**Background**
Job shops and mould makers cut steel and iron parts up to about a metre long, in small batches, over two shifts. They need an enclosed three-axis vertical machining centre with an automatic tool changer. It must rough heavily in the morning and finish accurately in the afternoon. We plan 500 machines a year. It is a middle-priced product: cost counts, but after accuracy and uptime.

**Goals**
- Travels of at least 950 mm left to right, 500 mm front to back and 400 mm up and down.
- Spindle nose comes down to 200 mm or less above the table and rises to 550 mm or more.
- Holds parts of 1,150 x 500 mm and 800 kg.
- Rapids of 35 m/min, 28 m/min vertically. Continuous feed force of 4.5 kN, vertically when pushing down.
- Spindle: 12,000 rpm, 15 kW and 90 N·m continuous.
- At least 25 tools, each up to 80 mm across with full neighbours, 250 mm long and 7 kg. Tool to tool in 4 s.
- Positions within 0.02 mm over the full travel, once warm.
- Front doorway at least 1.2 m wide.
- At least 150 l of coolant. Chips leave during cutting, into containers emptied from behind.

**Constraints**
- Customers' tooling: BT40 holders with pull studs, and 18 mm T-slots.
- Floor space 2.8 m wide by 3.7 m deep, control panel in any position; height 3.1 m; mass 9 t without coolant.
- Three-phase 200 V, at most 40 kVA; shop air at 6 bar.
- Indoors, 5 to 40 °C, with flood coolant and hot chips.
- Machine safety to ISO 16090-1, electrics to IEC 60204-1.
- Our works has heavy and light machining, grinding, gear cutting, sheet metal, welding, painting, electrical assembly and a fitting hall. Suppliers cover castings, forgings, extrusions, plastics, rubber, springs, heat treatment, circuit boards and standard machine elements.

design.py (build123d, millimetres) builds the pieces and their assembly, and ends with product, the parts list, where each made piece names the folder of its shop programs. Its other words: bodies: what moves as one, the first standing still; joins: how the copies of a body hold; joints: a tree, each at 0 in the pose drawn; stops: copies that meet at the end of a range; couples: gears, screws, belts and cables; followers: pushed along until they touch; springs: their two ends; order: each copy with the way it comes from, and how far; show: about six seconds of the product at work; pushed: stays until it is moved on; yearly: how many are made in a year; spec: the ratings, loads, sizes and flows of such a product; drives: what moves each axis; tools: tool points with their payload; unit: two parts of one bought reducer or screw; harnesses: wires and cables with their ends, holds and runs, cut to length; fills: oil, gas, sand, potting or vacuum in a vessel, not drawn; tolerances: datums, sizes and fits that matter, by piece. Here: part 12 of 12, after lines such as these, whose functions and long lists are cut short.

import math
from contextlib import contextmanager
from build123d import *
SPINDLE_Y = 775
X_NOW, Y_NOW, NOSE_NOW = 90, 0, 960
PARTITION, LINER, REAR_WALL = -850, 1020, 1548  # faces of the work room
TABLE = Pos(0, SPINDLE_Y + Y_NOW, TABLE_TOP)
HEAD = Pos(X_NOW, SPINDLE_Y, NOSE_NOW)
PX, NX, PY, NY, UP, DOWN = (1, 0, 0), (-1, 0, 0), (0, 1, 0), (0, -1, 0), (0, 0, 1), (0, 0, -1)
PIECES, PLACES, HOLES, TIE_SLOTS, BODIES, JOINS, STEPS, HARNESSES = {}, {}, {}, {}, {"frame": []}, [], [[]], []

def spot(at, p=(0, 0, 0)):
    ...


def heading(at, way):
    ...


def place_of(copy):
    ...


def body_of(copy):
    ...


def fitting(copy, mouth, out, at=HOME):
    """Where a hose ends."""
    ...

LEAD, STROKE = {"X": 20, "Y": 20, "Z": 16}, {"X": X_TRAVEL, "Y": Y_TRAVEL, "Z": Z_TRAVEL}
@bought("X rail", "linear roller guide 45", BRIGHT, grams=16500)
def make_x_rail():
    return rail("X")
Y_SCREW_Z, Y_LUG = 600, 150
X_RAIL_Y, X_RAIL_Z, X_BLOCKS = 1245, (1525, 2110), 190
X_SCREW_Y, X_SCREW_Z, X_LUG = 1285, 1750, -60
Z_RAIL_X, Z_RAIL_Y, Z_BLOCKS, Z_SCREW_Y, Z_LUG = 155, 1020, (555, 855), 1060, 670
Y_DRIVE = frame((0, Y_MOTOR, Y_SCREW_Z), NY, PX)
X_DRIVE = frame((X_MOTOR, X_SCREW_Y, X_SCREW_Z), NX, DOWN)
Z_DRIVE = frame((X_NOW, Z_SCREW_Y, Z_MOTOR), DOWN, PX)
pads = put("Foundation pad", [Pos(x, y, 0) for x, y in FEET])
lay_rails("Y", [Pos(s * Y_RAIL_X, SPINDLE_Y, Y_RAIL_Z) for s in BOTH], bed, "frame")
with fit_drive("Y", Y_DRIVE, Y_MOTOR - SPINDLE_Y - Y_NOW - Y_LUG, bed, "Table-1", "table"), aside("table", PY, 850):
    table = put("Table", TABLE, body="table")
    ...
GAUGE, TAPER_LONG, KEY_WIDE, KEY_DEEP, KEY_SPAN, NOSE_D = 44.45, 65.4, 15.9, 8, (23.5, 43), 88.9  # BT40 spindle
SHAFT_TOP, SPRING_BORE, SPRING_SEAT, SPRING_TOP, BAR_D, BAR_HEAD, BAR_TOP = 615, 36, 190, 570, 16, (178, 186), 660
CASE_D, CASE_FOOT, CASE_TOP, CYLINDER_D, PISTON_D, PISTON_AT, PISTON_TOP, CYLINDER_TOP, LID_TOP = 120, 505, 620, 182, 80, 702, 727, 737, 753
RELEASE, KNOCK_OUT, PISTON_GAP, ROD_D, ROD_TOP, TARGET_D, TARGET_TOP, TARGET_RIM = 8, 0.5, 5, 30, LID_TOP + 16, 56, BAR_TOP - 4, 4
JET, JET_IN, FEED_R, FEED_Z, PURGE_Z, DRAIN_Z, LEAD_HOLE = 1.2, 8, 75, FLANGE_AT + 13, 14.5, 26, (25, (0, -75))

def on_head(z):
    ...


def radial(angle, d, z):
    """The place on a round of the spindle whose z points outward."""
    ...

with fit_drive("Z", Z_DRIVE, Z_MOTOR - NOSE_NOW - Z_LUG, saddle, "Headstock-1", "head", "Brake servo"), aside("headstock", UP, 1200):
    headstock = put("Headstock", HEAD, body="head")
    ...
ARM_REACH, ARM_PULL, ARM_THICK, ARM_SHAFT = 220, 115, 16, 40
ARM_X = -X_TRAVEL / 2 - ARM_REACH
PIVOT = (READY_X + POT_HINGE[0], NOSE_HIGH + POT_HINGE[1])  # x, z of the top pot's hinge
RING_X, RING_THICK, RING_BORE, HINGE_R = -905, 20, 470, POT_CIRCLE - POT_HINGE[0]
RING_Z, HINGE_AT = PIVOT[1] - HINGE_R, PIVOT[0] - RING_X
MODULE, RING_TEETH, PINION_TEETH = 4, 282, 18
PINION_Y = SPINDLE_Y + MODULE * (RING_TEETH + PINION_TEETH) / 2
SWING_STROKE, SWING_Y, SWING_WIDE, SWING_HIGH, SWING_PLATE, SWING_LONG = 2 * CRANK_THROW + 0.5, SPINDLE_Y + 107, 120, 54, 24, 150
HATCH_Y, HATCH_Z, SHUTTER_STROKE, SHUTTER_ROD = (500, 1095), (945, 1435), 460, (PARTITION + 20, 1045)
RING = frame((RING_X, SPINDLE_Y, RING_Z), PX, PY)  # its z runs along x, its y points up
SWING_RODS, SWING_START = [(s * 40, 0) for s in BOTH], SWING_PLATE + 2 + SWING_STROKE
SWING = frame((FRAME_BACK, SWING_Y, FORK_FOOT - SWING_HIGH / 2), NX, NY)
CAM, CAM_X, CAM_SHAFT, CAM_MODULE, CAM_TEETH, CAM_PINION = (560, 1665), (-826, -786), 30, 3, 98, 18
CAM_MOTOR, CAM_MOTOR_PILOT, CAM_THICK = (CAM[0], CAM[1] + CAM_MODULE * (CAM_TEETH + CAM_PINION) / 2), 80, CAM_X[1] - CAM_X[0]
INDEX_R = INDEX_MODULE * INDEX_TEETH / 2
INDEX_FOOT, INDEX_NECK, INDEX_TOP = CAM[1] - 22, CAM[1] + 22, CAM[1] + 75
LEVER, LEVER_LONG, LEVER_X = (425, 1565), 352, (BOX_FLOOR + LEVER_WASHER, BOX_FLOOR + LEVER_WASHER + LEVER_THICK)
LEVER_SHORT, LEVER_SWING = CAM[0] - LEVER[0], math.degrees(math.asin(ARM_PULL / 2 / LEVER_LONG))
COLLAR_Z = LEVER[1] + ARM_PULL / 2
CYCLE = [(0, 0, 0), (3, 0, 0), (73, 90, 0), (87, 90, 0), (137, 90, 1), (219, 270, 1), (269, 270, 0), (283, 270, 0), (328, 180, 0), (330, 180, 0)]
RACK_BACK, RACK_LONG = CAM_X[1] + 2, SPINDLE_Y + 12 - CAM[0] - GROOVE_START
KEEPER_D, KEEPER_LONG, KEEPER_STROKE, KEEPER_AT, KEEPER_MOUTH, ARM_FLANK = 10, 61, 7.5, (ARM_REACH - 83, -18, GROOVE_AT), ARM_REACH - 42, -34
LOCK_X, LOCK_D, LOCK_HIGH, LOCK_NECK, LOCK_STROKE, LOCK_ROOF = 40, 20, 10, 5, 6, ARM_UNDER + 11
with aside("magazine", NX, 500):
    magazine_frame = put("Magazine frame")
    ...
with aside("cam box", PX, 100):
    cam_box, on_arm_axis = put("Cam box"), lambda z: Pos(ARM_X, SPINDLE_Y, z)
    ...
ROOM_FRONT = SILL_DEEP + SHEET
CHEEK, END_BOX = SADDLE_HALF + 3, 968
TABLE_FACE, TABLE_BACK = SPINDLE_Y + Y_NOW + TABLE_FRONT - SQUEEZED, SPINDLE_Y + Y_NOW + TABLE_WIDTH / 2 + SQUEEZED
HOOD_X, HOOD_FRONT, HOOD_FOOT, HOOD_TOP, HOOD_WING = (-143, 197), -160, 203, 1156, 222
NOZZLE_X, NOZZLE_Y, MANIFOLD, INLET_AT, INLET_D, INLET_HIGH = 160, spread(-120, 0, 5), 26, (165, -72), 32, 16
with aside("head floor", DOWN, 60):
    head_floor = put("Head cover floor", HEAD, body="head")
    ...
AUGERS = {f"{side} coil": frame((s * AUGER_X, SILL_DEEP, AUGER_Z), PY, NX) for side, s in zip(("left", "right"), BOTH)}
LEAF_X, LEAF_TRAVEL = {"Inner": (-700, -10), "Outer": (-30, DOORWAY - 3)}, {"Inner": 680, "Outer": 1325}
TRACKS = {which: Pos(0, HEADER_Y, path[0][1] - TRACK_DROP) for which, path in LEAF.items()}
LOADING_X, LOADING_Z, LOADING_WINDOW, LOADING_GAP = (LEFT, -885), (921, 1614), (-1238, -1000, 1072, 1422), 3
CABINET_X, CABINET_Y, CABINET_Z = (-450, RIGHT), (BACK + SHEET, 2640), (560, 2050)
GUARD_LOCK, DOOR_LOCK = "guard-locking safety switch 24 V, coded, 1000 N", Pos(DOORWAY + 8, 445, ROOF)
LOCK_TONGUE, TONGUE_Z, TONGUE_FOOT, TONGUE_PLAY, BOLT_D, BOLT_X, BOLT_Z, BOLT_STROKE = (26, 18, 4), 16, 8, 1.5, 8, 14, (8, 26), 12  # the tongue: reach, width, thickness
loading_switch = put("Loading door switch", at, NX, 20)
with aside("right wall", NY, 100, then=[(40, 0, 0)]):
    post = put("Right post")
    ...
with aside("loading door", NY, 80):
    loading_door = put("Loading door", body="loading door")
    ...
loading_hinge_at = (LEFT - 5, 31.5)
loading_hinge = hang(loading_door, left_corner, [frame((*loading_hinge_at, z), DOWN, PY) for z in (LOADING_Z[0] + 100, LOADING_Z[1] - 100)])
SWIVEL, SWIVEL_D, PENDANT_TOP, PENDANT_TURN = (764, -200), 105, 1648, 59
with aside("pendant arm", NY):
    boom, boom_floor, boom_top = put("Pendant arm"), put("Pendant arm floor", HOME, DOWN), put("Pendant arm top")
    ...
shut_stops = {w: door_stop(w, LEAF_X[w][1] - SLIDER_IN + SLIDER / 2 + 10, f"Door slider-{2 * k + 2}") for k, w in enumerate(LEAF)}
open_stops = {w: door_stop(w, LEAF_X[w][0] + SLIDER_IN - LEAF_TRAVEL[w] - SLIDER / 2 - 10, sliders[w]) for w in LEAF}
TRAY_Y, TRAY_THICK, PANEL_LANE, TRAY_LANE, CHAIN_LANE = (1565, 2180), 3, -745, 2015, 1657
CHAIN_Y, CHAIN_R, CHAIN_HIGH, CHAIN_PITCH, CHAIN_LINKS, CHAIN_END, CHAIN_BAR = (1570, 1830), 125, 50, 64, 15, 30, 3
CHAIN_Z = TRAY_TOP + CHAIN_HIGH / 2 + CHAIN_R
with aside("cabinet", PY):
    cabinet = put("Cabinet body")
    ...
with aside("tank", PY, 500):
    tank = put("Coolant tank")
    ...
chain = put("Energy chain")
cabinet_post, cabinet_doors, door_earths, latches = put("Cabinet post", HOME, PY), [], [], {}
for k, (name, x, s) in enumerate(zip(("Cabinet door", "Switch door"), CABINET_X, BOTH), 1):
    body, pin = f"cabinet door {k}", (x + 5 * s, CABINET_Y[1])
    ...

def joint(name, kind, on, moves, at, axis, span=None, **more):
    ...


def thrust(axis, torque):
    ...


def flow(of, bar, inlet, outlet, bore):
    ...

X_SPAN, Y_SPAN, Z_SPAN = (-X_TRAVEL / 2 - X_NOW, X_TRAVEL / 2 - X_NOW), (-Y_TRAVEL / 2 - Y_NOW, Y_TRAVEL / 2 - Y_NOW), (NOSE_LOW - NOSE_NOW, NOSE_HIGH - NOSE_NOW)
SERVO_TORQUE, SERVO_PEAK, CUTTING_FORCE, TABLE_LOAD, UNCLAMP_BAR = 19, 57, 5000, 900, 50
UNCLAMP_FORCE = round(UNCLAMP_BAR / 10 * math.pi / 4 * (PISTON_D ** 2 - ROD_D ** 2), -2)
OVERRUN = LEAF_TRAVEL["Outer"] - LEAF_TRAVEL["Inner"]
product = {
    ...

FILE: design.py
    "pieces": PIECES,
    "bodies": BODIES,
    "joins": JOINS,
    "joints": [
        joint("x axis", "slide", "frame", "saddle", (X_NOW, X_RAIL_Y, X_SCREW_Z), PX, X_SPAN),
        joint("y axis", "slide", "frame", "table", (0, SPINDLE_Y, Y_SCREW_Z), PY, Y_SPAN),
        joint("z axis", "slide", "saddle", "head", (X_NOW, Z_RAIL_Y, NOSE_NOW + Z_LUG), UP, Z_SPAN),
        joint("x screw", "hinge", "frame", "x screw", spot(X_DRIVE), NX),
        joint("y screw", "hinge", "frame", "y screw", spot(Y_DRIVE), NY),
        joint("z screw", "hinge", "saddle", "z screw", spot(Z_DRIVE), DOWN),
        joint("spindle", "hinge", "head", "spindle", spot(HEAD), DOWN),
        joint("unclamp", "slide", "head", "piston", spot(on_head(PISTON_AT)), DOWN, (0, PISTON_GAP + RELEASE)),
        joint("drawbar", "slide", "spindle", "drawbar", spot(on_head(SPRING_TOP)), DOWN, (0, RELEASE)),
        joint("knock-out", "slide", "spindle", "tool", spot(HEAD), DOWN, (0, ARM_PULL), comes_out=True),
        *[joint(body, "hinge", "frame", body, spot(at), NY) for body, at in AUGERS.items()],
        joint("magazine", "hinge", "frame", "magazine", spot(RING), PX),
        joint("pinion", "hinge", "frame", "pinion", (RING_X, PINION_Y, RING_Z), PX),
        joint("pot fork", "slide", "frame", "fork", spot(SWING, (0, 0, SWING_START + SWING_LONG / 2)), PX, (0, SWING_STROKE)),
        joint("pot swing", "hinge", "magazine", "pot", (PIVOT[0], SPINDLE_Y, PIVOT[1]), NY, (0, 90)),

        joint("shutter", "slide", "frame", "shutter", (*SHUTTER_ROD, HATCH_Z[1]), DOWN, (0, SHUTTER_STROKE)),
        joint("changer cam", "hinge", "frame", "cam", (CAM_X[0], *CAM), PX, (0, CYCLE[-1][0]), after={"shutter": SHUTTER_STROKE, "pot fork": SWING_STROKE}),
        joint("cam pinion", "hinge", "frame", "cam pinion", (CAM_X[0], *CAM_MOTOR), PX),
        joint("rack", "slide", "frame", "rack", (RACK_BACK, SPINDLE_Y, CAM[1]), PY, (0, INDEX_R * math.radians(270))),
        joint("lever", "hinge", "frame", "lever", (LEVER_X[0], *LEVER), NX, (0, 2 * LEVER_SWING)),
        joint("arm turn", "hinge", "frame", "index", (ARM_X, SPINDLE_Y, INDEX_NECK), DOWN, (0, 270)),
        joint("arm pull", "slide", "index", "arm", (ARM_X, SPINDLE_Y, COLLAR_Z), DOWN, (0, ARM_PULL)),
        *[joint(body, "slide", "arm", body, spot(at), heading(at, DOWN), (0, KEEPER_STROKE)) for body, (at, *_) in KEEPERS.items()],
        *[joint(body, "slide", "arm", body, spot(at), UP, (0, LOCK_STROKE)) for body, (at, *_) in LOCKS.items()],
        joint("door bolt", "slide", "frame", "door bolt", spot(DOOR_LOCK, (BOLT_X, 0, TONGUE_Z)), UP, (0, BOLT_STROKE), holds_by=door_lock),
        joint("inner door", "slide", "frame", "inner door", spot(TRACKS["Inner"]), NX, (0, LEAF_TRAVEL["Inner"]), after={"door bolt": BOLT_STROKE}),
        joint("outer door", "slide", "inner door", "outer door", spot(TRACKS["Outer"]), NX, (0, OVERRUN), after={"door bolt": BOLT_STROKE}),  # it runs over the inner leaf, then takes it along
        joint("loading door", "hinge", "frame", "loading door", (*loading_hinge_at, LOADING_Z[0]), DOWN, (0, 90), holds_by=loading_hinge),
        joint("pendant", "hinge", "frame", "pendant", (*SWIVEL, PENDANT_TOP), UP, (0, PENDANT_TURN), holds_by=[swivel, neck]),
        *[joint(body, "hinge", "frame", body, (*pin, CABINET_Z[0]), (0, 0, s), (0, 90), holds_by=hinge, after=dict.fromkeys(own, 90)) for body, _, pin, s, hinge, own in cabinet_doors],
        *[joint(body, "hinge", body_of(latch[0]), body, spot(place_of(latch[0])), NY, (0, 90), holds_by=latch) for body, latch in latches.items()],
    ],
    "stops": [
        *[{"joint": body, "at": end, "between": [keeper, screw]} for body, (_, _, keeper, _, screw) in KEEPERS.items() for end in (0, KEEPER_STROKE)],
        *[{"joint": body, "at": LOCK_STROKE, "between": [pin, changer_arm]} for body, (*_, pin) in LOCKS.items()],
        {"joint": "pot swing", "at": 0, "between": [pots[0], magazine_ring]},
        {"joint": "pot swing", "at": 90, "between": [pots[0], pot_rest]},
        *[{"joint": "door bolt", "at": at, "between": door_lock} for at in (0, BOLT_STROKE)],
        {"joint": "inner door", "at": 0, "between": shut_stops["Inner"]},
        {"joint": "inner door", "at": LEAF_TRAVEL["Inner"], "between": open_stops["Inner"]},
        *[{"joint": "outer door", "at": at, "between": [f"Driver pad-{k}", "Door catch-1"]} for k, at in enumerate((0, OVERRUN), 1)],
        {"joint": "loading door", "at": 0, "between": [loading_door, loading_switch]},
        {"joint": "loading door", "at": 90, "between": loading_hinge},
        *[{"joint": "pendant", "at": at, "between": [neck, swivel]} for at in (0, PENDANT_TURN)],
        *[{"joint": body, "at": at, "between": pair} for body, door, _, _, hinge, _ in cabinet_doors for at, pair in ((0, [door, cabinet]), (90, hinge))],
        *[{"joint": body, "at": at, "between": latch} for body, latch in latches.items() for at in (0, 90)],
    ],
    "couples": [
        *[{"follows": f"{a.lower()} screw", "drive": f"{a.lower()} axis", "ratio": 360 / LEAD[a], "between": [f"{a} screw-1", f"{a} nut-1"], "unit": True} for a in "XYZ"],
        {"follows": "pinion", "drive": "magazine", "ratio": -RING_TEETH / PINION_TEETH, "between": ["Magazine pinion-1", "Magazine ring-1"]},
        {"follows": "cam pinion", "drive": "changer cam", "ratio": -CAM_TEETH / CAM_PINION, "between": ["Cam pinion-1", cam_wheel]},
        {"follows": "arm turn", "drive": "rack", "ratio": math.degrees(1 / INDEX_R), "between": ["Index pinion-1", "Index rack-1"]},
    ],
    "followers": [
        {"joint": "drawbar", "between": ["Drawbar-1", "Unclamp piston-1"], "toward": -1},
        {"joint": "knock-out", "between": ["Tool holder-1", "Drawbar-1"], "toward": -1},
        {"joint": "pot swing", "between": [pots[0], pot_fork], "pushed": True},
        {"joint": "rack", "between": [rack_follower, turn_cam], "toward": -1},  # the groove's outer flank brings it back
        {"joint": "lever", "between": [lever_follower, cam_wheel], "toward": 1},
        {"joint": "arm pull", "between": [collars[0], collar_follower], "toward": 1},
        *[{"joint": body, "between": [keeper, "Tool holder-1"], "toward": -1} for body, (_, _, keeper, *_) in KEEPERS.items()],
        *[{"joint": body, "between": [pin, cam_box], "toward": 1} for body, (*_, pin) in LOCKS.items()],
    ],
    "springs": [
        *[{"copy": spring, "from": ["arm", spot(seat)], "to": [body, spot(at)]} for body, (at, seat, _, spring, _) in KEEPERS.items()],
        *[{"copy": spring, "from": ["arm", spot(seat)], "to": [body, spot(at)]} for body, (at, seat, spring, _) in LOCKS.items()],
        {"copy": "Disc spring stack-1", "from": ["spindle", spot(on_head(SPRING_SEAT))], "to": ["drawbar", spot(on_head(SPRING_TOP))]},
        {"copy": "Left bellows-1", "from": ["frame", [PARTITION, 1130, X_SCREW_Z]], "to": ["saddle", [X_NOW - CHEEK, 1130, X_SCREW_Z]]},
        {"copy": "Right bellows-1", "from": ["frame", [END_BOX, 1130, X_SCREW_Z]], "to": ["saddle", [X_NOW + CHEEK, 1130, X_SCREW_Z]]},
        {"copy": "Front way bellows-1", "from": ["frame", [0, ROOM_FRONT, 740]], "to": ["table", [0, TABLE_FACE, 740]]},
        {"copy": chain, "from": ["frame", [CHAIN_END, CHAIN_LANE, CHAIN_Z - CHAIN_R]], "to": ["saddle", [X_NOW + CHAIN_END, CHAIN_LANE, CHAIN_Z + CHAIN_R]]},
    ],
    "drives": [
        {"joint": "x axis", "by": ["Servo case-2", "Servo shaft-2"], "rated": thrust("X", SERVO_TORQUE), "peak": thrust("X", SERVO_PEAK), "speed": 667, "brake": False},
        {"joint": "y axis", "by": ["Servo case-1", "Servo shaft-1"], "rated": thrust("Y", SERVO_TORQUE), "peak": thrust("Y", SERVO_PEAK), "speed": 667, "brake": False},
        {"joint": "z axis", "by": ["Brake servo case-1", "Brake servo shaft-1"], "rated": thrust("Z", SERVO_TORQUE), "peak": thrust("Z", SERVO_PEAK), "speed": 533, "brake": True},
        {"joint": "spindle", "by": ["Stator-1", "Rotor-1"], "rated": 110, "peak": 199, "speed": 90000, "brake": False},
        {"joint": "unclamp", "by": ["Unclamp cylinder-1", "Unclamp piston-1"], "rated": UNCLAMP_FORCE, "peak": UNCLAMP_FORCE, "speed": 40, "brake": False},
        *[{"joint": body, "by": [f"Coil motor-{k}", f"Coil motor shaft-{k}"], "rated": 30, "peak": 55, "speed": 150, "brake": False} for k, body in enumerate(AUGERS, 1)],
        {"joint": "magazine", "by": ["Magazine motor-1", "Magazine motor shaft-1"], "rated": 650, "peak": 1500, "speed": 57, "brake": True},
        {"joint": "pot fork", "by": [swing_slide, carriage], "rated": 630, "peak": 630, "speed": 150, "brake": False},  # 6 bar, on the rod's side
        {"joint": "shutter", "by": ["Shutter cylinder-1", "Shutter rod-1"], "rated": 245, "peak": 245, "speed": 700, "brake": False},
        {"joint": "changer cam", "by": ["Changer motor-1", "Changer motor shaft-1"], "rated": 248, "peak": 496, "speed": 154, "brake": True},
    ],
    "tolerances": {"together": [["Bed", "Bridge"], *[[base, piece] for base in ("Bed", "Bridge", "Saddle") for piece in ("Tail support", "Motor bracket")]]},  # aligned, bolted, then reamed and dowelled
    "tools": [{"on": table, "at": spot(TABLE), "payload_kg": TABLE_LOAD}, {"on": shaft, "at": spot(HEAD), "payload_kg": 8}],

    "order": STEPS[0],
    "harnesses": HARNESSES,
    "fills": [{"in": tank, "of": "water-mixed coolant", "litres": 190}, {"in": cam_box, "of": "mineral oil", "litres": 9}],
    "show": [
        {"move": {"door bolt": BOLT_STROKE}, "seconds": 0.1},
        {"move": {"outer door": OVERRUN, "z axis": 200}, "seconds": 0.5},
        {"move": {"inner door": LEAF_TRAVEL["Inner"]}, "seconds": 0.5},
        {"move": {"x axis": 400, "y axis": -250, "z axis": 60, "spindle": 1080, "left coil": 150, "right coil": 150}, "seconds": 1},
        {"move": {"x axis": -300, "y axis": 250, "spindle": 2610, "left coil": 360, "right coil": 360, "magazine": 45}, "seconds": 1.2},
        {"move": {"z axis": Z_SPAN[1], "magazine": 0}, "seconds": 0.5},
        {"move": {"x axis": X_SPAN[0], "shutter": SHUTTER_STROKE, "pot fork": SWING_STROKE}, "seconds": 0.6},
        {"move": {"changer cam": CYCLE[2][0]}, "seconds": 0.4},
        {"move": {"changer cam": 0}, "seconds": 0.4},
        {"move": {"x axis": 0, "y axis": 0, "shutter": 0, "pot fork": 0}, "seconds": 0.7},
        {"move": {"z axis": 0, "outer door": 0}, "seconds": 0.5},
        {"move": {"inner door": 0}, "seconds": 0.5},
        {"move": {"door bolt": 0}, "seconds": 0.1},
    ],
    "spec": {"grams": 7500000,
             "size": [2510, None, None],
             "volts": 200, "watts": 35000,
             "work": [*[{"drive": f"{a.lower()} axis", "by": "motor", "out": f"{a.lower()} axis", "travel": STROKE[a], "newtons": CUTTING_FORCE, "rated": thrust(a, SERVO_TORQUE)} for a in "XYZ"],
                      {"drive": "unclamp", "by": "fluid", "out": "drawbar", "travel": RELEASE, "newtons": 12000, "rated": UNCLAMP_FORCE}],
             "loads": [{"on": table, "newtons": round(9.81 * TABLE_LOAD), "way": DOWN, "at": spot(TABLE, (0, 30, 0))},
                       {"on": shaft, "newtons": CUTTING_FORCE, "way": PX, "at": spot(HEAD)}, {"in": cylinder, "bar": UNCLAMP_BAR}],
             "flows": [flow("oil", 3, *jacket_ports, 5), flow("water", 1, coolant_inlet, fitting(manifold, (NOZZLE_X, NOZZLE_Y[-1], HOOD_FOOT - MANIFOLD), DOWN, HEAD), 5),
                       flow("air", 1, nose_ports[1], fitting(nose_cap, (0, 0, 0), DOWN, radial(45, NOSE_D, PURGE_Z)), 3)],
             "mates": [[shaft, "BT40 spindle"], [table, "T-slot 18"], [pots[0], "BT40 pot"]]},
}
